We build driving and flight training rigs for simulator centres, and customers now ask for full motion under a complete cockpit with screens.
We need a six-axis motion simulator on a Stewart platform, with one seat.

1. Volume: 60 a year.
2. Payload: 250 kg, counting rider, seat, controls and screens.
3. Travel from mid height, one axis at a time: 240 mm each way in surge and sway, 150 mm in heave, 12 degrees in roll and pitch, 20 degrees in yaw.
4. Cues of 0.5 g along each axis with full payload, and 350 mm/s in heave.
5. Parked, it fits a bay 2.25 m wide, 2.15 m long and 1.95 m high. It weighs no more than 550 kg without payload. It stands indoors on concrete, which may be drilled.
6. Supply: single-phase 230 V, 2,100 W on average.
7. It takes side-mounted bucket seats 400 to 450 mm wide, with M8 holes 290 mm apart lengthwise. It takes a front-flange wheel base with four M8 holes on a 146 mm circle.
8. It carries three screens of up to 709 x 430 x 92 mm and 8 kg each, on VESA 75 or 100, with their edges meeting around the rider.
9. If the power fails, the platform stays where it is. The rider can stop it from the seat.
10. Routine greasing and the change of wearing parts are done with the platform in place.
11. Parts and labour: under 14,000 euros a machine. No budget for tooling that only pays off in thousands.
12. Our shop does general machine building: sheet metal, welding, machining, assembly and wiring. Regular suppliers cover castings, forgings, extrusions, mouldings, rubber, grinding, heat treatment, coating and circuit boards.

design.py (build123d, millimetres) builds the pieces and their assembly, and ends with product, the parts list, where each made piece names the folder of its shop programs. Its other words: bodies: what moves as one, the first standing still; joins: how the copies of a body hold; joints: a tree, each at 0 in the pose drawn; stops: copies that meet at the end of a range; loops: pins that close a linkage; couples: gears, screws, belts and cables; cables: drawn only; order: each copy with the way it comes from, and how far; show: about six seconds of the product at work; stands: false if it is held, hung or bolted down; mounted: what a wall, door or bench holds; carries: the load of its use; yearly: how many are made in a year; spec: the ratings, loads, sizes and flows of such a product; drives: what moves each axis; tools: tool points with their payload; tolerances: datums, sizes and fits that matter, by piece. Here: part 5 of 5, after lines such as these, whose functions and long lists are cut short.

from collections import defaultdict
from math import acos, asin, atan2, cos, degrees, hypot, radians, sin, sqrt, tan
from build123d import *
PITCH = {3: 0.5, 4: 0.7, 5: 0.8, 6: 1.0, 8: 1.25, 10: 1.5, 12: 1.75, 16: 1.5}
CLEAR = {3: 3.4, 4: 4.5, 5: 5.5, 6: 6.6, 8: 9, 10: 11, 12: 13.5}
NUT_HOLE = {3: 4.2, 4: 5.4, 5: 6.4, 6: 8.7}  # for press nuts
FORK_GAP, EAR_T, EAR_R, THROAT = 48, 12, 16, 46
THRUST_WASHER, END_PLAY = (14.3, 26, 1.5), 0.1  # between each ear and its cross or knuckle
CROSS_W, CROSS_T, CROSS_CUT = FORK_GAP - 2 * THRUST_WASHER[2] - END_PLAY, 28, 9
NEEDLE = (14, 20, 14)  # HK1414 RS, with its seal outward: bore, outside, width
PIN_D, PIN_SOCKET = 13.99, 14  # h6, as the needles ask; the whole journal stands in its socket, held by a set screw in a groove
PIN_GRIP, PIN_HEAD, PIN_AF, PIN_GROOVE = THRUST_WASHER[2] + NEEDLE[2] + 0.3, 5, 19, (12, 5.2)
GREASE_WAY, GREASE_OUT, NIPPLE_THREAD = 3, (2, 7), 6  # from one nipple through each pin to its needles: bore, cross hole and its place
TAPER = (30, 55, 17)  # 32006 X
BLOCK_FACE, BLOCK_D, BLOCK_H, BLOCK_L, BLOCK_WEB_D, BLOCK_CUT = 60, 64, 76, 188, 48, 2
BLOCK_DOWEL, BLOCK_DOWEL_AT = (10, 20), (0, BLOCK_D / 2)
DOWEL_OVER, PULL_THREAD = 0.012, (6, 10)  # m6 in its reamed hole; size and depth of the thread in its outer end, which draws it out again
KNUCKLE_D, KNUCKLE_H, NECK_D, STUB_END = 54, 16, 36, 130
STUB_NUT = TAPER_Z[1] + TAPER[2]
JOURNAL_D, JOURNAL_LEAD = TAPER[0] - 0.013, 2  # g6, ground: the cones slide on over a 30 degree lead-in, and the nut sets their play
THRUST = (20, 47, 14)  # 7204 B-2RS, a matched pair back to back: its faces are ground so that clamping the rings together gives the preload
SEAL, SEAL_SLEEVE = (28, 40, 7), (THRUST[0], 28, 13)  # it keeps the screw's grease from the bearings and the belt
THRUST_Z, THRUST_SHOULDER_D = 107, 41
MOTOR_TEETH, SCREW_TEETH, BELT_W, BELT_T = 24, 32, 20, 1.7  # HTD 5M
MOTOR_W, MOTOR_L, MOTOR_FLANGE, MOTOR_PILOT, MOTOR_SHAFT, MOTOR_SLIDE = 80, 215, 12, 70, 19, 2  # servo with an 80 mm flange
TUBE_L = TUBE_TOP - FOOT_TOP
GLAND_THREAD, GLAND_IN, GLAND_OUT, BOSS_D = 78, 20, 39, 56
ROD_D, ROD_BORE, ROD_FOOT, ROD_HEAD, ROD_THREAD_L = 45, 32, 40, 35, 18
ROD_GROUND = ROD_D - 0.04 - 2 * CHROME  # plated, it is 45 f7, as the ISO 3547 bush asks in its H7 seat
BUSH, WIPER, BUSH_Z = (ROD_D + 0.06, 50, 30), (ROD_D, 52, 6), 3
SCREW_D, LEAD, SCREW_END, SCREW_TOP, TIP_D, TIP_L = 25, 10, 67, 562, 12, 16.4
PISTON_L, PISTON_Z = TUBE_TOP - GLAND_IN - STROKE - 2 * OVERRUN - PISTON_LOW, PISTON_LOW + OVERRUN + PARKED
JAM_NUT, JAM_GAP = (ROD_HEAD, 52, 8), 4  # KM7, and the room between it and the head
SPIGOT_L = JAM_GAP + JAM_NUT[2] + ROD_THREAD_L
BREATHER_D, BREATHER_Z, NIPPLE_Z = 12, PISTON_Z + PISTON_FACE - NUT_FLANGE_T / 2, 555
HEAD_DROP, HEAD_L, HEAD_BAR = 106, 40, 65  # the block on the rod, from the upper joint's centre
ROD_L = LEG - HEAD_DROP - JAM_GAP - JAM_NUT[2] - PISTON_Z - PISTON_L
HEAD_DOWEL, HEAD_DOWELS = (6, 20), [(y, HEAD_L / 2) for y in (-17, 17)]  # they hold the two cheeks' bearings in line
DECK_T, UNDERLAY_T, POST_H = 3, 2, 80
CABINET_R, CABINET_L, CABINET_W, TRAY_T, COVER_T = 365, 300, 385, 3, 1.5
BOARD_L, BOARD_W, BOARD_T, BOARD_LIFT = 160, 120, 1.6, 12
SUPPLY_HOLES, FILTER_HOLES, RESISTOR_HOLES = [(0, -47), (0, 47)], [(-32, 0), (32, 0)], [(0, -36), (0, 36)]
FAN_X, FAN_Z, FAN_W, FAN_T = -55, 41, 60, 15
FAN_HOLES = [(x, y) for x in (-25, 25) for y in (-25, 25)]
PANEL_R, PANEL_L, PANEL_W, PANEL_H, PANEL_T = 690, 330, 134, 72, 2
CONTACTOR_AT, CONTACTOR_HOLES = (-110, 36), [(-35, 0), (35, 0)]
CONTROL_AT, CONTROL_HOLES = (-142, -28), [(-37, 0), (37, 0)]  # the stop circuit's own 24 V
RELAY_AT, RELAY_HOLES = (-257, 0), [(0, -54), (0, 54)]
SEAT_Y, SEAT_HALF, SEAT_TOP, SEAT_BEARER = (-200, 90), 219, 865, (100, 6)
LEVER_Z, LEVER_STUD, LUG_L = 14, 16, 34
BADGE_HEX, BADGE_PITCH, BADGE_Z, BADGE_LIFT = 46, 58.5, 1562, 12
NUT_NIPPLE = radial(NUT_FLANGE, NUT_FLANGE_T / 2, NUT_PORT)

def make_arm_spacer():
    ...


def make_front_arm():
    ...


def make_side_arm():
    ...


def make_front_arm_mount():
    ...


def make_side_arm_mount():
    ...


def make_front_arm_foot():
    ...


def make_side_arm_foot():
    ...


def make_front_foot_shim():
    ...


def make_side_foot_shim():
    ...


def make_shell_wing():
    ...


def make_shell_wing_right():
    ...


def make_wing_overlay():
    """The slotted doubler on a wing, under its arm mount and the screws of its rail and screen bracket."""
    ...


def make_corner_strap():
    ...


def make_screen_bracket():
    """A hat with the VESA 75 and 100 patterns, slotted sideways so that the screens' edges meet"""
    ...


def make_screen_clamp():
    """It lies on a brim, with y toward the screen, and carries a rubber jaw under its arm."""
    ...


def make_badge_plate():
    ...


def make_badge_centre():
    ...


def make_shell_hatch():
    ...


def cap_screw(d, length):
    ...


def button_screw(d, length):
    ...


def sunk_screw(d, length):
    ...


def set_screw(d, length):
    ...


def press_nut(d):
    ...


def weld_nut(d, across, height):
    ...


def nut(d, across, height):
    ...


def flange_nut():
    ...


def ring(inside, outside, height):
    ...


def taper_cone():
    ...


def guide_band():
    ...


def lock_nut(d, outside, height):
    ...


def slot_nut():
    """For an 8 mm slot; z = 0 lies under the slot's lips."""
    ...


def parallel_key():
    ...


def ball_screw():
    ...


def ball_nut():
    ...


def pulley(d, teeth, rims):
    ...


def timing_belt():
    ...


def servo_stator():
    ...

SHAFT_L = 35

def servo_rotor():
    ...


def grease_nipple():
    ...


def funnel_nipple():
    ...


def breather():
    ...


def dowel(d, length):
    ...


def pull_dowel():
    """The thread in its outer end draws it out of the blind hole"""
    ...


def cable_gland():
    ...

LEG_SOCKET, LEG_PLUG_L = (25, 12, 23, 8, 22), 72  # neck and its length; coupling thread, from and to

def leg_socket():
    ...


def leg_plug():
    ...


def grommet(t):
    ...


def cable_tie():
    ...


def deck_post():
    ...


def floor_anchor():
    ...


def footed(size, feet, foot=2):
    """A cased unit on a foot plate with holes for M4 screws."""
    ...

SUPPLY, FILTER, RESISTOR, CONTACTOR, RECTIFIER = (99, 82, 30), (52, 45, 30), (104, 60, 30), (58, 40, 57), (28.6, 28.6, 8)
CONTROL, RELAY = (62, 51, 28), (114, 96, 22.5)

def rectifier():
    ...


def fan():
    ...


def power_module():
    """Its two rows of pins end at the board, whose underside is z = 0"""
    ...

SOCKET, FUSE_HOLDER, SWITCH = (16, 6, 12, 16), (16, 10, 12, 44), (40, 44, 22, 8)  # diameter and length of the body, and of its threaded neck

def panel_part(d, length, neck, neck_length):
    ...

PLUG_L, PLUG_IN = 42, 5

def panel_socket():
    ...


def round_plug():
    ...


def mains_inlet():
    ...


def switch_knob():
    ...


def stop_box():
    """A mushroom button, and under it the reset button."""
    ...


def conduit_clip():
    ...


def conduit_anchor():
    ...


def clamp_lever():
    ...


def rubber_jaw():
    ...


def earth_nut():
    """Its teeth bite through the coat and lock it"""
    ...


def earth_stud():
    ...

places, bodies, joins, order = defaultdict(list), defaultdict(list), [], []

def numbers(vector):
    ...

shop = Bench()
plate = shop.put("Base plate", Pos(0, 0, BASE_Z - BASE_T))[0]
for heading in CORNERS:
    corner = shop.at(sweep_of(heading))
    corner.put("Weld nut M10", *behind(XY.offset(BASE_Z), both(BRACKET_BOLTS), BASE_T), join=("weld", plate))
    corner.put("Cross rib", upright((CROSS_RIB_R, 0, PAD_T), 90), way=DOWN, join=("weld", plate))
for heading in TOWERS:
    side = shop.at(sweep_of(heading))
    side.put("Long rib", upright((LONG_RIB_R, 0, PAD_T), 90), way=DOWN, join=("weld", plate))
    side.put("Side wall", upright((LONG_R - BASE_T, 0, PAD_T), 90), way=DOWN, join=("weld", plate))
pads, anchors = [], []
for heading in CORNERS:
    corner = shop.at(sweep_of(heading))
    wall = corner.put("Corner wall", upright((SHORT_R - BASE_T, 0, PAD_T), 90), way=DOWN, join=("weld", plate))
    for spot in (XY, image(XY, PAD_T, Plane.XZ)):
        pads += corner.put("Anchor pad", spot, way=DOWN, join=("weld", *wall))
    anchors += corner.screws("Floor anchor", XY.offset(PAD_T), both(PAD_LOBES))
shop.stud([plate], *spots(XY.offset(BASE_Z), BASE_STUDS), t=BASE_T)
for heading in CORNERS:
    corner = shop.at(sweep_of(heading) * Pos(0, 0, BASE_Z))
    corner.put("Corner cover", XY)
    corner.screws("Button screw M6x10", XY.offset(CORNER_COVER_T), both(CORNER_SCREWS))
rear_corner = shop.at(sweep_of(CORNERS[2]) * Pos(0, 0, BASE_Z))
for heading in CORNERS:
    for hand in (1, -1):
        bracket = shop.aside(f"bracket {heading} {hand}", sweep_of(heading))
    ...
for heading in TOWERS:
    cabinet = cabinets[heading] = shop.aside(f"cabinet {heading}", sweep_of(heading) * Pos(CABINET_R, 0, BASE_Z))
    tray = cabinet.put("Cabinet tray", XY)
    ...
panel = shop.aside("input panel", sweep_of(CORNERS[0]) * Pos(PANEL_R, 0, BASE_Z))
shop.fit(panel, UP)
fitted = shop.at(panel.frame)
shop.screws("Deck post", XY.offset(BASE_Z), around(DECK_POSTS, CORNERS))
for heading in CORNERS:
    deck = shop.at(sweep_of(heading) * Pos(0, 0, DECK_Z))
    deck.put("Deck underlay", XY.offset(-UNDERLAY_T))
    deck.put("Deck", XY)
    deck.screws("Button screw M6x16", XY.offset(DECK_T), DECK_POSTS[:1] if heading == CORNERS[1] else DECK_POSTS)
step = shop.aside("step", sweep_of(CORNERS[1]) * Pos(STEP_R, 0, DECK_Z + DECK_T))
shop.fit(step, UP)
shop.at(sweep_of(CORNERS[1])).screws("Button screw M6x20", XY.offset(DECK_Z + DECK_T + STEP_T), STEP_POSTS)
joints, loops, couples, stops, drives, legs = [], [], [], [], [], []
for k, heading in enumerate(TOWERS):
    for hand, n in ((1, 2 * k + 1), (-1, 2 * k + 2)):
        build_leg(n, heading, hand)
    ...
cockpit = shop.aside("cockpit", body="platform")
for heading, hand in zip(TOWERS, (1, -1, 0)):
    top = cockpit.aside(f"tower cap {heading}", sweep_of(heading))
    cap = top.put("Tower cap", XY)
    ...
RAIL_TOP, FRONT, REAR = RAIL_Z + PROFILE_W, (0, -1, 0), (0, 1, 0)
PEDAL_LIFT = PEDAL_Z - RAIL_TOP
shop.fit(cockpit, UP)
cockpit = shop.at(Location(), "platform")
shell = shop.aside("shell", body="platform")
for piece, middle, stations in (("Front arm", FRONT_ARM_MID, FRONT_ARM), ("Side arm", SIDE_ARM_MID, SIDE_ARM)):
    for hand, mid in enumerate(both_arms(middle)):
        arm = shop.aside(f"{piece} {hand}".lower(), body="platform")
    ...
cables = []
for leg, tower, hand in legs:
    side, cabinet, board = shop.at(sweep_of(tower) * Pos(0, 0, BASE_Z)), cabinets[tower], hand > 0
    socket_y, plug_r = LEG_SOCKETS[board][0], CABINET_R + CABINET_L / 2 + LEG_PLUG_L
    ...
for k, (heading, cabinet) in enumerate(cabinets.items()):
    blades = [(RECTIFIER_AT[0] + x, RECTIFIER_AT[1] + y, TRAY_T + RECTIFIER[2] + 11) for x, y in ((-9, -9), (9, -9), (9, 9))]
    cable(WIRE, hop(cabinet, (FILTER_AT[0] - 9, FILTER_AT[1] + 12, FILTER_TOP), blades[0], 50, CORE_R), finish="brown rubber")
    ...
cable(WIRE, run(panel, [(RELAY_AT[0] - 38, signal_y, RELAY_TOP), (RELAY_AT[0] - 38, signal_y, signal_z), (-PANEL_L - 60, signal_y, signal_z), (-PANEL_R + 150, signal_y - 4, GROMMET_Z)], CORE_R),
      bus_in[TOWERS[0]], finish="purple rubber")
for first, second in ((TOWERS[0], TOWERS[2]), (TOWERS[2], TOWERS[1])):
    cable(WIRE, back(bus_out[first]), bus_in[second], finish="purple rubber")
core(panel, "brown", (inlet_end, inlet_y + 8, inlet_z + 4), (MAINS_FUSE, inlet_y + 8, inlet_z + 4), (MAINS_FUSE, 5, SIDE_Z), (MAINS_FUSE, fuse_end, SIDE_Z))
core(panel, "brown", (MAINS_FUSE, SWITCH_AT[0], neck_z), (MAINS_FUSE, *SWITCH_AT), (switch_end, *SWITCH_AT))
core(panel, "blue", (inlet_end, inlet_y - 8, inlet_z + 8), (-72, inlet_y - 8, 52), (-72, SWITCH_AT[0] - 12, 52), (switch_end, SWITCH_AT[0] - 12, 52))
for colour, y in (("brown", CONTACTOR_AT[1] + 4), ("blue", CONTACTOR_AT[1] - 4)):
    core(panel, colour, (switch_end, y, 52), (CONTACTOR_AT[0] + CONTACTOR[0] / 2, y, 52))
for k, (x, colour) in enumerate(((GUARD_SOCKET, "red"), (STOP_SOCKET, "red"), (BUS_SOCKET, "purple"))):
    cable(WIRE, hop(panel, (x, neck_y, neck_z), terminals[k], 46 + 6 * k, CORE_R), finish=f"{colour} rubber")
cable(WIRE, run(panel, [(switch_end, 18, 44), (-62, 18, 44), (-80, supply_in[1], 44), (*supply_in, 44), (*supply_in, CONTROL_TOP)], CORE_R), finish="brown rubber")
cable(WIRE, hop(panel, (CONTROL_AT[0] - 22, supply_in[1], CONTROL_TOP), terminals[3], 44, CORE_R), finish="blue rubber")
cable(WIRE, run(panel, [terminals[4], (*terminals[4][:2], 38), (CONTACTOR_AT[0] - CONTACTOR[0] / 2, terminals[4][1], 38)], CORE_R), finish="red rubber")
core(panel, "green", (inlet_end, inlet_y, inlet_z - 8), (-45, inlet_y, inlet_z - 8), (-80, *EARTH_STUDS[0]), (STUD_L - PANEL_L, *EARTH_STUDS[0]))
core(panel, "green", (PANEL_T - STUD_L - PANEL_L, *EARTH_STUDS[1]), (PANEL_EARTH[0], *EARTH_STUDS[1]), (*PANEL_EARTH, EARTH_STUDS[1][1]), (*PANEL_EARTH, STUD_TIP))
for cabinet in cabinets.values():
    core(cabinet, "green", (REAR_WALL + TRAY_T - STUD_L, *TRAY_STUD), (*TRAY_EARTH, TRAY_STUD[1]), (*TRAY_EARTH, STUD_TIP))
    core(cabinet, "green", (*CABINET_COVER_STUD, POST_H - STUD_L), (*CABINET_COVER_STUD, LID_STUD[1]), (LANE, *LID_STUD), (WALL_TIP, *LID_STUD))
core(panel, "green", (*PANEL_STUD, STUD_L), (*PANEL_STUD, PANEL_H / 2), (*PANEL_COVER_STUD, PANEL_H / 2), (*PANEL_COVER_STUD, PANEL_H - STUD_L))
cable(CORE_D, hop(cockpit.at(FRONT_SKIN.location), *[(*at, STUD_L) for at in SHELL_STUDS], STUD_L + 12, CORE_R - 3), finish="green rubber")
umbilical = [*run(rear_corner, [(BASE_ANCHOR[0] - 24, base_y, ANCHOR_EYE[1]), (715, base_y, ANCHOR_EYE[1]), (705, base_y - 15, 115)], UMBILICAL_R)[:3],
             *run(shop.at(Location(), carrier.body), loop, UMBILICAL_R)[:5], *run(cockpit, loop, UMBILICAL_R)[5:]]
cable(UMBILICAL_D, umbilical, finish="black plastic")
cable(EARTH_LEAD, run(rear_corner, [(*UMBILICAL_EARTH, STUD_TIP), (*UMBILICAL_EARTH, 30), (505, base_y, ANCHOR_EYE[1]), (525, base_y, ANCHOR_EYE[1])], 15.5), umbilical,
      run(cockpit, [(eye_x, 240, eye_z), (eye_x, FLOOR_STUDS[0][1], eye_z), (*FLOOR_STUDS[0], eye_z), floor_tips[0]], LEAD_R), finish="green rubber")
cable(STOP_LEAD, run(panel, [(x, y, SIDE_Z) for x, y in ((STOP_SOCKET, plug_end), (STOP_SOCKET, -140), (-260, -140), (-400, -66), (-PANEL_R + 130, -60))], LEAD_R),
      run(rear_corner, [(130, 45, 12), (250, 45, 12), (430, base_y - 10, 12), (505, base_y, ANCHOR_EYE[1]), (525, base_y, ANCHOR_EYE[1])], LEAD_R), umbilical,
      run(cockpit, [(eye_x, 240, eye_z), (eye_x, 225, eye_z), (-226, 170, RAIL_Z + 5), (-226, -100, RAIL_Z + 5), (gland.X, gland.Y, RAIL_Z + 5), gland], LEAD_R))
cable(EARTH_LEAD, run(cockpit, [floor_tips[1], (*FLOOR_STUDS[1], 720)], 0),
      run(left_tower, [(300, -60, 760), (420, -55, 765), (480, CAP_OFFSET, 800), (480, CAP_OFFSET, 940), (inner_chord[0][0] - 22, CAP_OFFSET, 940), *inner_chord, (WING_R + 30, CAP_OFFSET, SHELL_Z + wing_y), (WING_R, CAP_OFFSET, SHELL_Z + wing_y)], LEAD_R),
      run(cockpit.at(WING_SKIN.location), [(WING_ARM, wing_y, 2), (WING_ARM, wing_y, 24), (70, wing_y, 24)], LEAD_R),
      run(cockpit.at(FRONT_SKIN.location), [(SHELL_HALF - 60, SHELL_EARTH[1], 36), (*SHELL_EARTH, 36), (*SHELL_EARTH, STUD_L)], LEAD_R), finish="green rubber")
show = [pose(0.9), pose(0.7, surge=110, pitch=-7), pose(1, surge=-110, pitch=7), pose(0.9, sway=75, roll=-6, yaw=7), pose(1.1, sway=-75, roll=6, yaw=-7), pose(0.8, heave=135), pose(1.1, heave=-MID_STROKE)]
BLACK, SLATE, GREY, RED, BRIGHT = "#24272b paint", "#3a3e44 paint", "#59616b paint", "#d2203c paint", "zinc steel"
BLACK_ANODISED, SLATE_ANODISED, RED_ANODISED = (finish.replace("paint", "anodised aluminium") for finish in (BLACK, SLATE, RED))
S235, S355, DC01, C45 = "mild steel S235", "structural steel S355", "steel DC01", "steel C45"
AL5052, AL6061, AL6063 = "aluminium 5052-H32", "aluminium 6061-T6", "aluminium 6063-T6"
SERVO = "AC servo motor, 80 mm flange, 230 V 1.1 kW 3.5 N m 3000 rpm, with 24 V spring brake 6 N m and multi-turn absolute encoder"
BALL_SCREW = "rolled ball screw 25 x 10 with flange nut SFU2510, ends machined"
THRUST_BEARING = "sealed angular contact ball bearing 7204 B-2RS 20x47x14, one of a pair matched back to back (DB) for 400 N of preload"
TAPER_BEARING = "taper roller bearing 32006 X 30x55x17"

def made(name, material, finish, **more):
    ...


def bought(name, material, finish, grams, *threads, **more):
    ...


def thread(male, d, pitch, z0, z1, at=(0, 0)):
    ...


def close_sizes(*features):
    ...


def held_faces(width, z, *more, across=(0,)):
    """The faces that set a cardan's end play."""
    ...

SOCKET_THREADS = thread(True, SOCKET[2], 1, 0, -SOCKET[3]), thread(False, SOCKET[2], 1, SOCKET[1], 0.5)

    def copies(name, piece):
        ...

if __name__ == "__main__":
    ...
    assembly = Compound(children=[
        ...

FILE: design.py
        *copies("Shell wing", make_shell_wing()),  # Shell wing
        *copies("Shell wing right", make_shell_wing_right()),  # Shell wing right
        *copies("Wing overlay", make_wing_overlay()),  # Wing overlay
        *copies("Front arm mount", make_front_arm_mount()),  # Front arm mount
        *copies("Side arm mount", make_side_arm_mount()),  # Side arm mount
        *copies("Corner strap", make_corner_strap()),  # Corner strap
        *copies("Screen clamp", make_screen_clamp()),  # Screen clamp
        *copies("Shell hatch", make_shell_hatch()),  # Shell hatch
        *copies("Screen bracket", make_screen_bracket()),  # Screen bracket
        *copies("Front arm foot", make_front_arm_foot()),  # Front arm foot
        *copies("Side arm foot", make_side_arm_foot()),  # Side arm foot
        *copies("Front foot shim", make_front_foot_shim()),  # Front foot shim
        *copies("Side foot shim", make_side_foot_shim()),  # Side foot shim
        *copies("Front arm", make_front_arm()),  # Front arm
        *copies("Arm spacer", make_arm_spacer()),  # Arm spacer
        *copies("Side arm", make_side_arm()),  # Side arm
        *copies("Badge plate", make_badge_plate()),  # Badge plate
        *copies("Badge centre", make_badge_centre()),  # Badge centre
        *copies("Weld nut M10", weld_nut(10, 17, 8)),  # Weld nut M10
        *copies("Floor anchor", floor_anchor()),  # Floor anchor
        *copies("Earth stud", earth_stud()),  # Earth stud
        *copies("Nut M5", earth_nut()),  # Nut M5
        *copies("Standoff", ring(3, NUT_HOLE[3], BOARD_LIFT)),  # Standoff
        *copies("Press nut M4", press_nut(4)),  # Press nut M4
        *copies("Grommet", grommet(TRAY_T)),  # Grommet
        *copies("Cable tie", cable_tie()),  # Cable tie
        *copies("Fan", fan()),  # Fan

        *copies("Power supply", footed(SUPPLY, SUPPLY_HOLES)),  # Power supply
        *copies("Mains filter", footed(FILTER, FILTER_HOLES)),  # Mains filter
        *copies("Braking resistor", footed(RESISTOR, RESISTOR_HOLES)),  # Braking resistor
        *copies("Rectifier", rectifier()),  # Rectifier
        *copies("Power module", power_module()),  # Power module
        *copies("Leg socket", leg_socket()),  # Leg socket
        *copies("Gland nut", nut(25, 30, 4)),  # Gland nut
        *copies("Leg plug", leg_plug()),  # Leg plug
        *copies("Press nut M3", press_nut(3)),  # Press nut M3
        *copies("Main switch", panel_part(*SWITCH)),  # Main switch
        *copies("Switch knob", switch_knob()),  # Switch knob
        *copies("Bus socket", panel_socket()),  # Bus socket
        *copies("Panel nut", nut(SOCKET[2], 16, 3)),  # Panel nut
        *copies("Stop socket", panel_socket()),  # Stop socket
        *copies("Stop plug", round_plug()),  # Stop plug
        *copies("Bridging plug", round_plug()),  # Bridging plug
        *copies("Mains fuse", panel_part(*FUSE_HOLDER)),  # Mains fuse
        *copies("Mains inlet", mains_inlet()),  # Mains inlet
        *copies("Panel grommet", grommet(PANEL_T)),  # Panel grommet
        *copies("Contactor", footed(CONTACTOR, CONTACTOR_HOLES, 6)),  # Contactor
        *copies("Control supply", footed(CONTROL, CONTROL_HOLES)),  # Control supply
        *copies("Safety relay", footed(RELAY, RELAY_HOLES)),  # Safety relay
        *copies("Stop button", stop_box()),  # Stop button
        *copies("Conduit clip", conduit_clip()),  # Conduit clip
        *copies("Conduit anchor", conduit_anchor()),  # Conduit anchor
        *copies("Deck post", deck_post()),  # Deck post
        *copies("Needle bearing", ring(NEEDLE[0] + 0.02, *NEEDLE[1:])),  # Needle bearing
        *copies("Thrust bearing outer ring", ring(36.1, *THRUST[1:])),  # Thrust bearing outer ring
        *copies("Thrust bearing inner ring", ring(THRUST[0], 36, THRUST[2])),  # Thrust bearing inner ring
        *copies("Ball screw", ball_screw()),  # Ball screw
        *copies("Ball nut", ball_nut()),  # Ball nut
        *copies("Guide band", guide_band()),  # Guide band
        *copies("Shaft washer", ring(CLEAR[6], 28, 3)),  # Shaft washer
        *copies("Grease nipple", grease_nipple()),  # Grease nipple
        *copies("Breather", breather()),  # Breather
        *copies("Nut nipple", funnel_nipple()),  # Nut nipple
        *copies("Rod bush", ring(*BUSH)),  # Rod bush
        *copies("Rod wiper", ring(WIPER[0] - 0.6, WIPER[1] + 0.4, WIPER[2])),  # Rod wiper
        *copies("Seal sleeve", ring(*SEAL_SLEEVE)),  # Seal sleeve
        *copies("Shaft seal", ring(SEAL[0] - 0.6, SEAL[1] + 0.3, SEAL[2])),  # Shaft seal
        *copies("Key", parallel_key()),  # Key
        *copies("Dowel 6x20", dowel(*HEAD_DOWEL)),  # Dowel 6x20
        *copies("Dowel 10x20", pull_dowel()),  # Dowel 10x20
        *copies("Screw pulley", pulley(THRUST[0], SCREW_TEETH, True)),  # Screw pulley
        *copies("Lock nut M20", lock_nut(THRUST[0], 32, 6)),  # Lock nut M20
        *copies("Servo stator", servo_stator()),  # Servo stator
        *copies("Servo rotor", servo_rotor()),  # Servo rotor
        *copies("Motor pulley", pulley(MOTOR_SHAFT, MOTOR_TEETH, False)),  # Motor pulley
        *copies("Timing belt", timing_belt()),  # Timing belt
        *copies("Flange nut M6", flange_nut()),  # Flange nut M6
        *copies("Cable gland", cable_gland()),  # Cable gland
        *copies("Thrust washer", ring(*THRUST_WASHER)),  # Thrust washer
        *copies("Taper bearing cup", ring(46.1, *TAPER[1:])),  # Taper bearing cup
        *copies("Taper bearing cone", taper_cone()),  # Taper bearing cone
        *copies("Lock nut M30", lock_nut(TAPER[0], 45, 9)),  # Lock nut M30
        *copies("Lock nut M35", lock_nut(*JAM_NUT)),  # Lock nut M35
        *copies("Weld nut M8", weld_nut(8, 14, 6.5)),  # Weld nut M8
        *copies("Press nut M6", press_nut(6)),  # Press nut M6
        *copies("Slot nut", slot_nut()),  # Slot nut
        *copies("Pedal spacer", ring(8.4, 18, PEDAL_LIFT)),  # Pedal spacer
        *copies("Clamp lever", clamp_lever()),  # Clamp lever
        *copies("Clamp jaw", rubber_jaw()),  # Clamp jaw
        *copies("Press nut M5", press_nut(5)),  # Press nut M5
        *copies("Badge spacer", ring(5.3, 10, BADGE_LIFT)),  # Badge spacer
        *copies("Button screw M3x8, thread lock", button_screw(3, 8)),  # Button screw M3x8, thread lock
        *copies("Button screw M3x10, thread lock", button_screw(3, 10)),  # Button screw M3x10, thread lock
        *copies("Button screw M4x10, thread lock", button_screw(4, 10)),  # Button screw M4x10, thread lock
        *copies("Button screw M4x12, thread lock", button_screw(4, 12)),  # Button screw M4x12, thread lock
        *copies("Button screw M4x16, thread lock", button_screw(4, 16)),  # Button screw M4x16, thread lock
        *copies("Button screw M4x8, thread lock", button_screw(4, 8)),  # Button screw M4x8, thread lock
        *copies("Button screw M5x8, thread lock", button_screw(5, 8)),  # Button screw M5x8, thread lock
        *copies("Button screw M6x10, thread lock", button_screw(6, 10)),  # Button screw M6x10, thread lock
        *copies("Button screw M6x12, thread lock", button_screw(6, 12)),  # Button screw M6x12, thread lock
        *copies("Button screw M6x16, thread lock", button_screw(6, 16)),  # Button screw M6x16, thread lock
        *copies("Button screw M6x20, thread lock", button_screw(6, 20)),  # Button screw M6x20, thread lock
        *copies("Button screw M8x14, thread lock", button_screw(8, 14)),  # Button screw M8x14, thread lock
        *copies("Button screw M8x14, nylon patch", button_screw(8, 14)),  # Button screw M8x14, nylon patch
        *copies("Button screw M8x12, thread lock", button_screw(8, 12)),  # Button screw M8x12, thread lock
        *copies("Button screw M8x16, thread lock", button_screw(8, 16)),  # Button screw M8x16, thread lock
        *copies("Button screw M8x20, thread lock", button_screw(8, 20)),  # Button screw M8x20, thread lock
        *copies("Cap screw M10x25, thread lock", cap_screw(10, 25)),  # Cap screw M10x25, thread lock
        *copies("Cap screw M5x20, thread lock", cap_screw(5, 20)),  # Cap screw M5x20, thread lock
        *copies("Cap screw M6x20, thread lock", cap_screw(6, 20)),  # Cap screw M6x20, thread lock
        *copies("Cap screw M6x30, thread lock", cap_screw(6, 30)),  # Cap screw M6x30, thread lock
        *copies("Cap screw M8x14, thread lock", cap_screw(8, 14)),  # Cap screw M8x14, thread lock
        *copies("Cap screw M8x16, thread lock", cap_screw(8, 16)),  # Cap screw M8x16, thread lock
        *copies("Cap screw M8x20, thread lock", cap_screw(8, 20)),  # Cap screw M8x20, thread lock
        *copies("Cap screw M8x25, thread lock", cap_screw(8, 25)),  # Cap screw M8x25, thread lock
        *copies("Cap screw M8x30, thread lock", cap_screw(8, 30)),  # Cap screw M8x30, thread lock
        *copies("Set screw M5x5, thread lock", set_screw(5, 5)),  # Set screw M5x5, thread lock
        *copies("Set screw M5x8, thread lock", set_screw(5, 8)),  # Set screw M5x8, thread lock
        *copies("Set screw M6x12, thread lock", set_screw(6, 12)),  # Set screw M6x12, thread lock
        *copies("Sunk screw M5x16, thread lock", sunk_screw(5, 16)),  # Sunk screw M5x16, thread lock
        *copies("Sunk screw M6x35, thread lock", sunk_screw(6, 35)),  # Sunk screw M6x35, thread lock
    ])

product = {
    "name": "Six-axis Stewart platform motion simulator",
    "yearly": 60,
    "pieces": {
        "Base plate": made("Base plate", S235, SLATE),
        "Cross rib": made("Cross rib", S235, SLATE),
        "Long rib": made("Long rib", S235, SLATE),
        "Side wall": made("Side wall", S235, SLATE),
        "Corner wall": made("Corner wall", S235, SLATE),
        "Anchor pad": made("Anchor pad", S235, SLATE),
        "Corner cover": made("Corner cover", AL5052, SLATE),
        "Bracket foot": made("Bracket foot", S235, SLATE),
        "Bracket end": made("Bracket end", S235, SLATE),
        "Bracket back": made("Bracket back", S235, SLATE),
        "Bracket front": made("Bracket front", S235, SLATE),
        "Bracket seat": made("Bracket seat", S235, SLATE),
        "Cabinet tray": made("Cabinet tray", AL5052, BLACK),
        "Drive board": made("Drive board", "FR4", "green"),
        "Cabinet cover": made("Cabinet cover", AL5052, BLACK),
        "Panel tray": made("Panel tray", DC01, SLATE),
        "Panel cover": made("Panel cover", DC01, SLATE),
        "Deck underlay": made("Deck underlay", AL5052, RED),
        "Deck": made("Deck", AL5052, SLATE),
        "Step tread": made("Step tread", S235, BLACK),
        "Step stand": made("Step stand", S235, BLACK),
        "Cardan fork": made("Cardan fork", C45, BRIGHT),
        "Foot housing": made("Foot housing", AL6061, SLATE_ANODISED),
        "Bearing cap": made("Bearing cap", AL6061, "aluminium"),
        "Foot buffer": made("Foot buffer", "rubber NBR", "black rubber"),
        "Piston": made("Piston", AL6061, "aluminium", threads=[thread(False, ROD_FOOT, 1.5, PISTON_L, PISTON_L - 15)]),
        "Piston shoe": made("Piston shoe", AL6061, "aluminium"),
        "Screw steady": made("Screw steady", "acetal (POM)", "white plastic"),
        "Rod": made("Rod", C45, "chrome", threads=[thread(True, ROD_FOOT, 1.5, -3, -ROD_THREAD_L), thread(False, ROD_HEAD, 1.5, ROD_L, ROD_L - ROD_THREAD_L - 1)]),
        "Cylinder tube": made("Cylinder tube", S355, BLACK, threads=[thread(False, GLAND_THREAD, 1.5, TUBE_L, TUBE_L - GLAND_IN - 1)]),
        "Tube flange": made("Tube flange", S235, SLATE),
        "Rod gland": made("Rod gland", AL6061, BLACK_ANODISED, threads=[thread(True, GLAND_THREAD, 1.5, -3, -GLAND_IN)]),
        "Gland buffer": made("Gland buffer", "rubber NBR", "black rubber"),
        "Fork plate": made("Fork plate", S235, SLATE),
        "Belt lid": made("Belt lid", S235, SLATE),
        "Gland plate": made("Gland plate", S235, SLATE),
        "Cardan cross": made("Cardan cross", C45, BRIGHT),
        "Pivot pin": made("Pivot pin", "alloy steel 42CrMo4", "steel"),
        "Box side": made("Box side", AL5052, SLATE),
        "Box bar": made("Box bar", AL6061, "aluminium"),
        "Box front": made("Box front", AL5052, SLATE),
        "Box hood": made("Box hood", AL5052, SLATE),
        "Foot cheek": made("Foot cheek", AL5052, SLATE),
        "Foot cheek right": made("Foot cheek right", AL5052, SLATE),
        "Foot back": made("Foot back", AL5052, SLATE),
        "Rod head": made("Rod head", C45, BRIGHT, threads=[thread(True, ROD_HEAD, 1.5, -3, -SPIGOT_L)]),
        "Rod cheek": made("Rod cheek", C45, BRIGHT),
        "Knuckle": made("Knuckle", "alloy steel 42CrMo4", BRIGHT, threads=[thread(True, TAPER[0], 1.5, STUB_NUT + 1, STUB_END)]),
        "Joint block": made("Joint block", AL6061, SLATE_ANODISED),
        "Dust ring": made("Dust ring", AL6061, RED_ANODISED),
        "Hub cap": made("Hub cap", AL6061, RED_ANODISED),
        "Floor plate": made("Floor plate", S235, BLACK),
        "Tower side": made("Tower side", S235, BLACK),
        "Keel": made("Keel", S235, BLACK),
        "Apron": made("Apron", S235, BLACK),
        "Keel plate": made("Keel plate", S235, BLACK),
        "Keel cover": made("Keel cover", AL5052, BLACK),
        "Tower cap": made("Tower cap", S235, BLACK),
        "Post gusset": made("Post gusset", S235, BLACK),
        "Floor rail": made("Floor rail", AL6063, BLACK_ANODISED),
        "Front plate": made("Front plate", S235, SLATE),
        "Seat bearer": made("Seat bearer", S235, BLACK),
        "Seat bracket": made("Seat bracket", S235, BLACK),
        "Pedal plate": made("Pedal plate", S235, SLATE),
        "Pedal rib": made("Pedal rib", S235, SLATE),
        "Wheel post": made("Wheel post", AL6063, BLACK_ANODISED),
        "Rear post": made("Rear post", AL6063, BLACK_ANODISED),
        "Crossbar": made("Crossbar", S235, BLACK),
        "Crossbar lug": made("Crossbar lug", S235, BLACK),
        "Side shelf": made("Side shelf", AL6063, BLACK_ANODISED),
        "Wheel plate": made("Wheel plate", S235, BLACK),
        "Wheel cheek": made("Wheel cheek", S235, BLACK),
        "Tower tie": made("Tower tie", AL6061, SLATE_ANODISED),
        "Nose spacer": made("Nose spacer", AL6061, RED_ANODISED),
        "Tower shim": made("Tower shim", "stainless steel 304", "stainless steel"),
        "Windowed plate": made("Windowed plate", S235, SLATE),
        "Tower face": made("Tower face", S235, SLATE),
        "Harness bracket": made("Harness bracket", S235, BLACK),
        "Screen rail": made("Screen rail", AL5052, BLACK),
        "Shell top": made("Shell top", AL5052, GREY),
        "Shell bottom": made("Shell bottom", AL5052, GREY),
        "Shell wing": made("Shell wing", AL5052, GREY),
        "Shell wing right": made("Shell wing right", AL5052, GREY),
        "Wing overlay": made("Wing overlay", AL5052, GREY),
        "Front arm mount": made("Front arm mount", S235, BLACK),
        "Side arm mount": made("Side arm mount", S235, BLACK),
        "Corner strap": made("Corner strap", AL5052, GREY),
        "Screen clamp": made("Screen clamp", AL5052, BLACK),
        "Shell hatch": made("Shell hatch", AL5052, GREY),
        "Screen bracket": made("Screen bracket", AL5052, BLACK),
        "Front arm foot": made("Front arm foot", S235, BLACK),
        "Side arm foot": made("Side arm foot", S235, BLACK),
        "Front foot shim": made("Front foot shim", "stainless steel 304", "stainless steel"),
        "Side foot shim": made("Side foot shim", "stainless steel 304", "stainless steel"),
        "Front arm": made("Front arm", S235, BLACK),
        "Arm spacer": made("Arm spacer", AL6061, RED_ANODISED),
        "Side arm": made("Side arm", S235, BLACK),
        "Badge plate": made("Badge plate", AL5052, GREY),
        "Badge centre": made("Badge centre", AL5052, GREY),
        "Weld nut M10": bought("square weld nut DIN 928 M10", "steel", SLATE, 13, thread(False, 10, 1.5, 0, 8)),
        "Floor anchor": bought("concrete screw anchor M12", "steel", BRIGHT, 32),
        "Earth stud": {"bought": "STUD M5x16"},
        "Nut M5": bought("toothed flange lock nut DIN 6923 M5", "steel", BRIGHT, 2, thread(False, 5, PITCH[5], 0, 5)),
        "Standoff": {"bought": "STANDOFF M3x12"},
        "Press nut M4": {"bought": "CLINCH M4"},
        "Grommet": bought("sleeved rubber grommet for a 24 mm hole in 3 mm sheet", "rubber", "black rubber", 3),
        "Cable tie": bought("cable tie 4.6 mm", "PA6", "black plastic", 1),
        "Fan": bought("fan 60 x 15, 24 V 1.5 W", "PBT-GF30", "black plastic", 40, *[thread(False, 4, 0.7, 0, FAN_T, at) for at in FAN_HOLES]),
        "Power supply": bought("enclosed power supply 230 V to 24 V 2.2 A 50 W", "aluminium", "aluminium", 240),
        "Mains filter": bought("mains filter 250 V 10 A with fuse and inrush limiter", "steel", BRIGHT, 160),
        "Braking resistor": bought("aluminium-housed braking resistor 68 ohm 200 W with built-in thermal fuse", "aluminium", "aluminium", 340),
        "Rectifier": bought("bridge rectifier GBPC3510, 1000 V 35 A", "aluminium", "black plastic", 18),
        "Power module": bought("three-phase IGBT module STGIPS20K60, 600 V 18 A, insulated base", "copper", "black plastic", 14),
        "Leg socket": bought("M23 hybrid servo panel socket with M25 neck, keyed: 3 + PE 630 V 28 A, brake pair and two screened signal pairs", "brass", "chrome", 85,
                             thread(True, LEG_SOCKET[0], 1.5, 0, -LEG_SOCKET[1]), thread(True, LEG_SOCKET[2], 1, *LEG_SOCKET[3:])),
        "Gland nut": bought("gland lock nut M25 x 1.5", "brass", "chrome", 9, thread(False, 25, 1.5, 0, 4)),
        "Leg plug": bought("M23 hybrid servo plug, keyed, with clamp for a 17 mm wrapped lead", "brass", "chrome", 130, thread(False, LEG_SOCKET[2], 1, *LEG_SOCKET[3:])),
        "Press nut M3": {"bought": "CLINCH M3"},
        "Main switch": bought("rotary main switch, two poles, 230 V 25 A", "PA6", "grey plastic", 110, thread(True, SWITCH[2], 1, 0, -SWITCH[3])),
        "Switch knob": bought("rotary switch head with ring nut M22 x 1", "PA6", "yellow plastic", 6, thread(False, SWITCH[2], 1, 0, 7)),
        "Bus socket": bought("M12 panel socket, A-coded, 5 poles, 60 V 4 A", "brass", "chrome", 18, *SOCKET_THREADS),
        "Panel nut": bought("panel nut M12 x 1", "brass", "chrome", 3, thread(False, SOCKET[2], 1, 0, 3)),
        "Stop socket": bought("M12 panel socket, 8 poles, 30 V 2 A", "brass", "chrome", 18, *SOCKET_THREADS),
        "Stop plug": bought("M12 plug, 8 poles, 30 V 2 A, moulded on its lead", "PA6", "black plastic", 14, thread(True, SOCKET[2], 1, 0, -PLUG_IN)),
        "Bridging plug": bought("M12 bridging plug, 8 poles, for two stop channels", "PA6", "black plastic", 14, thread(True, SOCKET[2], 1, 0, -PLUG_IN)),
        "Mains fuse": bought("panel fuse holder 6.3 x 32 with fuse T16A 250 V", "PA6", "black plastic", 14, thread(True, FUSE_HOLDER[2], 1, 0, -FUSE_HOLDER[3])),
        "Mains inlet": bought("mains inlet IEC 60320 C20, 250 V 16 A", "PA6", "black plastic", 18),
        "Panel grommet": bought("sleeved rubber grommet for a 24 mm hole in 2 mm sheet", "rubber", "black rubber", 3),
        "Contactor": bought("contactor, two poles, 230 V 25 A, with mirror contact, coil 24 V 4 W", "PA6", "grey plastic", 190),
        "Control supply": bought("enclosed power supply 230 V to 24 V 0.65 A 15 W, fused", "aluminium", "aluminium", 130),
        "Safety relay": bought("two-channel safety relay 24 V 3 W, monitored manual reset, instant and 0.5 s delayed contacts, with fixing lugs", "PA6", "yellow plastic", 220),
        "Stop button": bought("emergency stop button with two NC contacts and reset button, in one box with cable gland, 24 V", "PC", "red plastic", 220),
        "Conduit clip": bought("band clip for an 85 mm tube, with a holder for 28 mm conduit", "steel", "black paint", 40),
        "Conduit anchor": bought("P-clip for 28 mm conduit, M8", "steel", "black paint", 30),
        "Deck post": bought("hexagon spacer M6 x 80, male and female", "steel", "blackened steel", 88, thread(True, 6, 1, 0, -8), thread(False, 6, 1, POST_H, POST_H - 16)),
        "Needle bearing": bought("sealed drawn cup needle bearing HK1414 RS 14x20x14", "steel", "steel", 12),
        "Thrust bearing outer ring": bought(THRUST_BEARING, "steel", "steel", 55),
        "Thrust bearing inner ring": bought(THRUST_BEARING, "steel", "steel", 55),
        "Ball screw": bought(BALL_SCREW, "steel", "steel", 1620, thread(True, THRUST[0], 1, SCREW_END, SCREW_END + 9), thread(False, 6, 1, SCREW_TOP + TIP_L, SCREW_TOP + TIP_L - 16)),
        "Ball nut": bought(BALL_SCREW, "steel", "steel", 580, {"male": False, "d": 6, "pitch": 1, "from": numbers(NUT_NIPPLE.origin), "to": numbers(NUT_NIPPLE.offset(-NIPPLE_THREAD).origin)}),
        "Guide band": bought("PTFE guide tape 25 x 1.5", "PTFE", "brown plastic", 18, flexible=True),
        "Shaft washer": bought("shaft end washer 6.6 x 28 x 3", "steel", BRIGHT, 14),
        "Grease nipple": bought("grease nipple DIN 71412 M6", "steel", BRIGHT, 5, thread(True, 6, 1, 0, -4.5)),
        "Breather": bought("breather plug with filter M12 x 1.5", "brass", "chrome", 12, thread(True, BREATHER_D, 1.5, 0, -4.5)),
        "Nut nipple": bought("funnel grease nipple DIN 3405 M6", "steel", BRIGHT, 2, thread(True, 6, 1, 0, -4.5)),
        "Rod bush": bought("PTFE-lined wrapped bush 45x50x30", "bronze", "bronze", 85),
        "Rod wiper": bought("rod wiper seal 45x52x6", "rubber NBR", "black rubber", 8),
        "Seal sleeve": bought("hardened and ground inner ring IR 20x28x13", "steel", "steel", 30),
        "Shaft seal": bought("radial shaft seal DIN 3760 A 28x40x7", "rubber NBR", "black rubber", 9),
        "Key": bought("parallel key DIN 6885 A 6x6x20", "steel", "steel", 5),
        "Dowel 6x20": {"bought": "ISO2338 6x20"},
        "Dowel 10x20": bought("pull dowel ISO 8735 10 m6 x 20, with M6 thread and air flat", "steel", "steel", 9, thread(False, PULL_THREAD[0], 1, BLOCK_DOWEL[1], BLOCK_DOWEL[1] - PULL_THREAD[1])),
        "Screw pulley": bought("timing pulley HTD 32-5M-20 with rims, bore 20 with keyway", "aluminium", "aluminium", 115),
        "Lock nut M20": bought("shaft nut KM4 M20 x 1, fitted with thread lock", "steel", "steel", 22, thread(False, THRUST[0], 1, 0, 6)),
        "Servo stator": bought(SERVO, "aluminium", "black paint", 3000),
        "Servo rotor": bought(SERVO, "steel", "steel", 1300, thread(False, 6, 1, -SHAFT_L, 16 - SHAFT_L)),
        "Motor pulley": bought("timing pulley HTD 24-5M-20 without rims, bore 19 with keyway", "steel", "steel", 160),
        "Timing belt": bought("high-performance timing belt 365-5M-20 for HTD pulleys, oil-resistant, 600 N working pull", "rubber CR", "black rubber", 28),
        "Flange nut M6": bought("self-locking flange nut DIN 6927 M6", "steel", BRIGHT, 4, thread(False, 6, 1, 0, 7.3)),
        "Cable gland": {"bought": "GLAND M16"},
        "Thrust washer": bought("PTFE-lined thrust washer 14x26x1.5 to ISO 6525, thickness 0/-0.05", "bronze", "bronze", 4),
        "Taper bearing cup": bought(TAPER_BEARING, "steel", "steel", 60),
        "Taper bearing cone": bought(TAPER_BEARING, "steel", "steel", 110),
        "Lock nut M30": bought("self-locking shaft nut KMK6 M30 x 1.5", "steel", "steel", 60, thread(False, TAPER[0], 1.5, 0, 9)),
        "Lock nut M35": bought("shaft nut KM7 M35 x 1.5, fitted with thread lock", "steel", BRIGHT, 65, thread(False, ROD_HEAD, 1.5, 0, JAM_NUT[2])),
        "Weld nut M8": bought("square weld nut DIN 928 M8", "steel", BLACK, 7, thread(False, 8, 1.25, 0, 6.5)),
        "Press nut M6": {"bought": "CLINCH M6"},
        "Slot nut": bought("slot nut M8 for an 8 mm slot", "steel", BRIGHT, 10, thread(False, 8, 1.25, 0, -7)),
        "Pedal spacer": bought("spacer sleeve 8.4 x 18 x 15", "aluminium", BLACK, 8),
        "Clamp lever": bought("adjustable clamp lever M8 x 16", "zinc", "black paint", 75, thread(True, 8, 1.25, 0, -LEVER_STUD)),
        "Clamp jaw": bought("rubber buffer 20 x 20 with one M5 insert", "rubber", "black rubber", 10, thread(False, 5, 0.8, 0, 7)),
        "Press nut M5": {"bought": "CLINCH M5"},
        "Badge spacer": bought("spacer sleeve 5.3 x 10 x 12", "aluminium", BLACK, 2),
        "Button screw M3x8, thread lock": {"bought": "ISO7380 M3x8", "finish": BRIGHT},
        "Button screw M3x10, thread lock": {"bought": "ISO7380 M3x10", "finish": BRIGHT},
        "Button screw M4x10, thread lock": {"bought": "ISO7380 M4x10", "finish": BRIGHT},
        "Button screw M4x12, thread lock": {"bought": "ISO7380 M4x12", "finish": BRIGHT},
        "Button screw M4x16, thread lock": {"bought": "ISO7380 M4x16", "finish": BRIGHT},
        "Button screw M4x8, thread lock": {"bought": "ISO7380 M4x8", "finish": BRIGHT},
        "Button screw M5x8, thread lock": {"bought": "ISO7380 M5x8", "finish": BRIGHT},
        "Button screw M6x10, thread lock": {"bought": "ISO7380 M6x10", "finish": BRIGHT},
        "Button screw M6x12, thread lock": {"bought": "ISO7380 M6x12", "finish": BRIGHT},
        "Button screw M6x16, thread lock": {"bought": "ISO7380 M6x16", "finish": BRIGHT},
        "Button screw M6x20, thread lock": {"bought": "ISO7380 M6x20", "finish": BRIGHT},
        "Button screw M8x14, thread lock": {"bought": "ISO7380 M8x14", "finish": BRIGHT},
        "Button screw M8x14, nylon patch": {"bought": "ISO7380 M8x14", "finish": BRIGHT},
        "Button screw M8x12, thread lock": {"bought": "ISO7380 M8x12", "finish": BRIGHT},
        "Button screw M8x16, thread lock": {"bought": "ISO7380 M8x16", "finish": BRIGHT},
        "Button screw M8x20, thread lock": {"bought": "ISO7380 M8x20", "finish": BRIGHT},
        "Cap screw M10x25, thread lock": {"bought": "ISO4762 M10x25", "finish": BRIGHT},
        "Cap screw M5x20, thread lock": {"bought": "ISO4762 M5x20", "finish": BRIGHT},
        "Cap screw M6x20, thread lock": {"bought": "ISO4762 M6x20", "finish": BRIGHT},
        "Cap screw M6x30, thread lock": {"bought": "ISO4762 M6x30", "finish": BRIGHT},
        "Cap screw M8x14, thread lock": {"bought": "ISO4762 M8x14", "finish": BRIGHT},
        "Cap screw M8x16, thread lock": {"bought": "ISO4762 M8x16", "finish": BRIGHT},
        "Cap screw M8x20, thread lock": {"bought": "ISO4762 M8x20", "finish": BRIGHT},
        "Cap screw M8x25, thread lock": {"bought": "ISO4762 M8x25", "finish": BRIGHT},
        "Cap screw M8x30, thread lock": {"bought": "ISO4762 M8x30", "finish": BRIGHT},
        "Set screw M5x5, thread lock": {"bought": "ISO4026 M5x5", "finish": BRIGHT},
        "Set screw M5x8, thread lock": {"bought": "ISO4026 M5x8", "finish": BRIGHT},
        "Set screw M6x12, thread lock": {"bought": "ISO4026 M6x12", "finish": BRIGHT},
        "Sunk screw M5x16, thread lock": {"bought": "ISO10642 M5x16", "finish": BRIGHT},
        "Sunk screw M6x35, thread lock": {"bought": "ISO10642 M6x35", "finish": BRIGHT},
    },
    "bodies": dict(bodies),
    "joins": joins,
    "joints": joints,
    "loops": loops,
    "couples": couples,
    "stops": stops,
    "drives": drives,
    "tools": [{"on": "Seat bearer-2", "at": [0, SEAT_Y[1] - 15, RAIL_TOP + SEAT_BEARER[1]], "payload_kg": 250}],
    "carries": [{"on": ["Seat bracket-1", "Seat bracket-2"], "newtons": 2450}],
    "cables": cables,
    "order": order,
    "show": show,
    "tolerances": {
        "Pivot pin": close_sizes(*[{"at": [PIN_D / 2, 0, z], "size": [-0.001, 0.01], "ra": 0.2} for z in (2 - PIN_SOCKET, PIN_GRIP / 2)]),
        "Cardan fork": held_faces(FORK_GAP, -EAR_R - 5),
        "Rod head": held_faces(FORK_GAP, HEAD_L / 2),
        "Knuckle": held_faces(CROSS_W, 10, {"at": [JOURNAL_D / 2, 0, BLOCK_FACE + BLOCK_D / 2], "size": [-0.007, 0.006], "ra": 0.8}),
        "Rod": close_sizes({"at": [ROD_GROUND / 2, 0, ROD_L / 2], "size": [-0.01, 0.01], "ra": 0.2}),
        "Rod gland": close_sizes({"at": [BUSH[1] / 2, 0, BUSH_Z + BUSH[2] / 2], "size": "H7"}),
        "Foot housing": close_sizes({"at": [THRUST[1] / 2, 0, THRUST_Z + THRUST[2]], "size": "H7"}),
        "Cardan cross": held_faces(CROSS_W, 10, across=(0, 90)),
        "Thrust washer": {"datums": [[10, 0, 0]], "features": [{"at": [10, 0, THRUST_WASHER[2]], "place": 0.03}]},
        "together": [["Rod head", "Rod cheek"], ["Joint block", "Tower side"]],
    },
    "stands": False,
    "mounted": pads + anchors,
    "spec": {"grams": 475000, "size": [2013, 1912, 1721], "volts": 230, "watts": 2100},
}
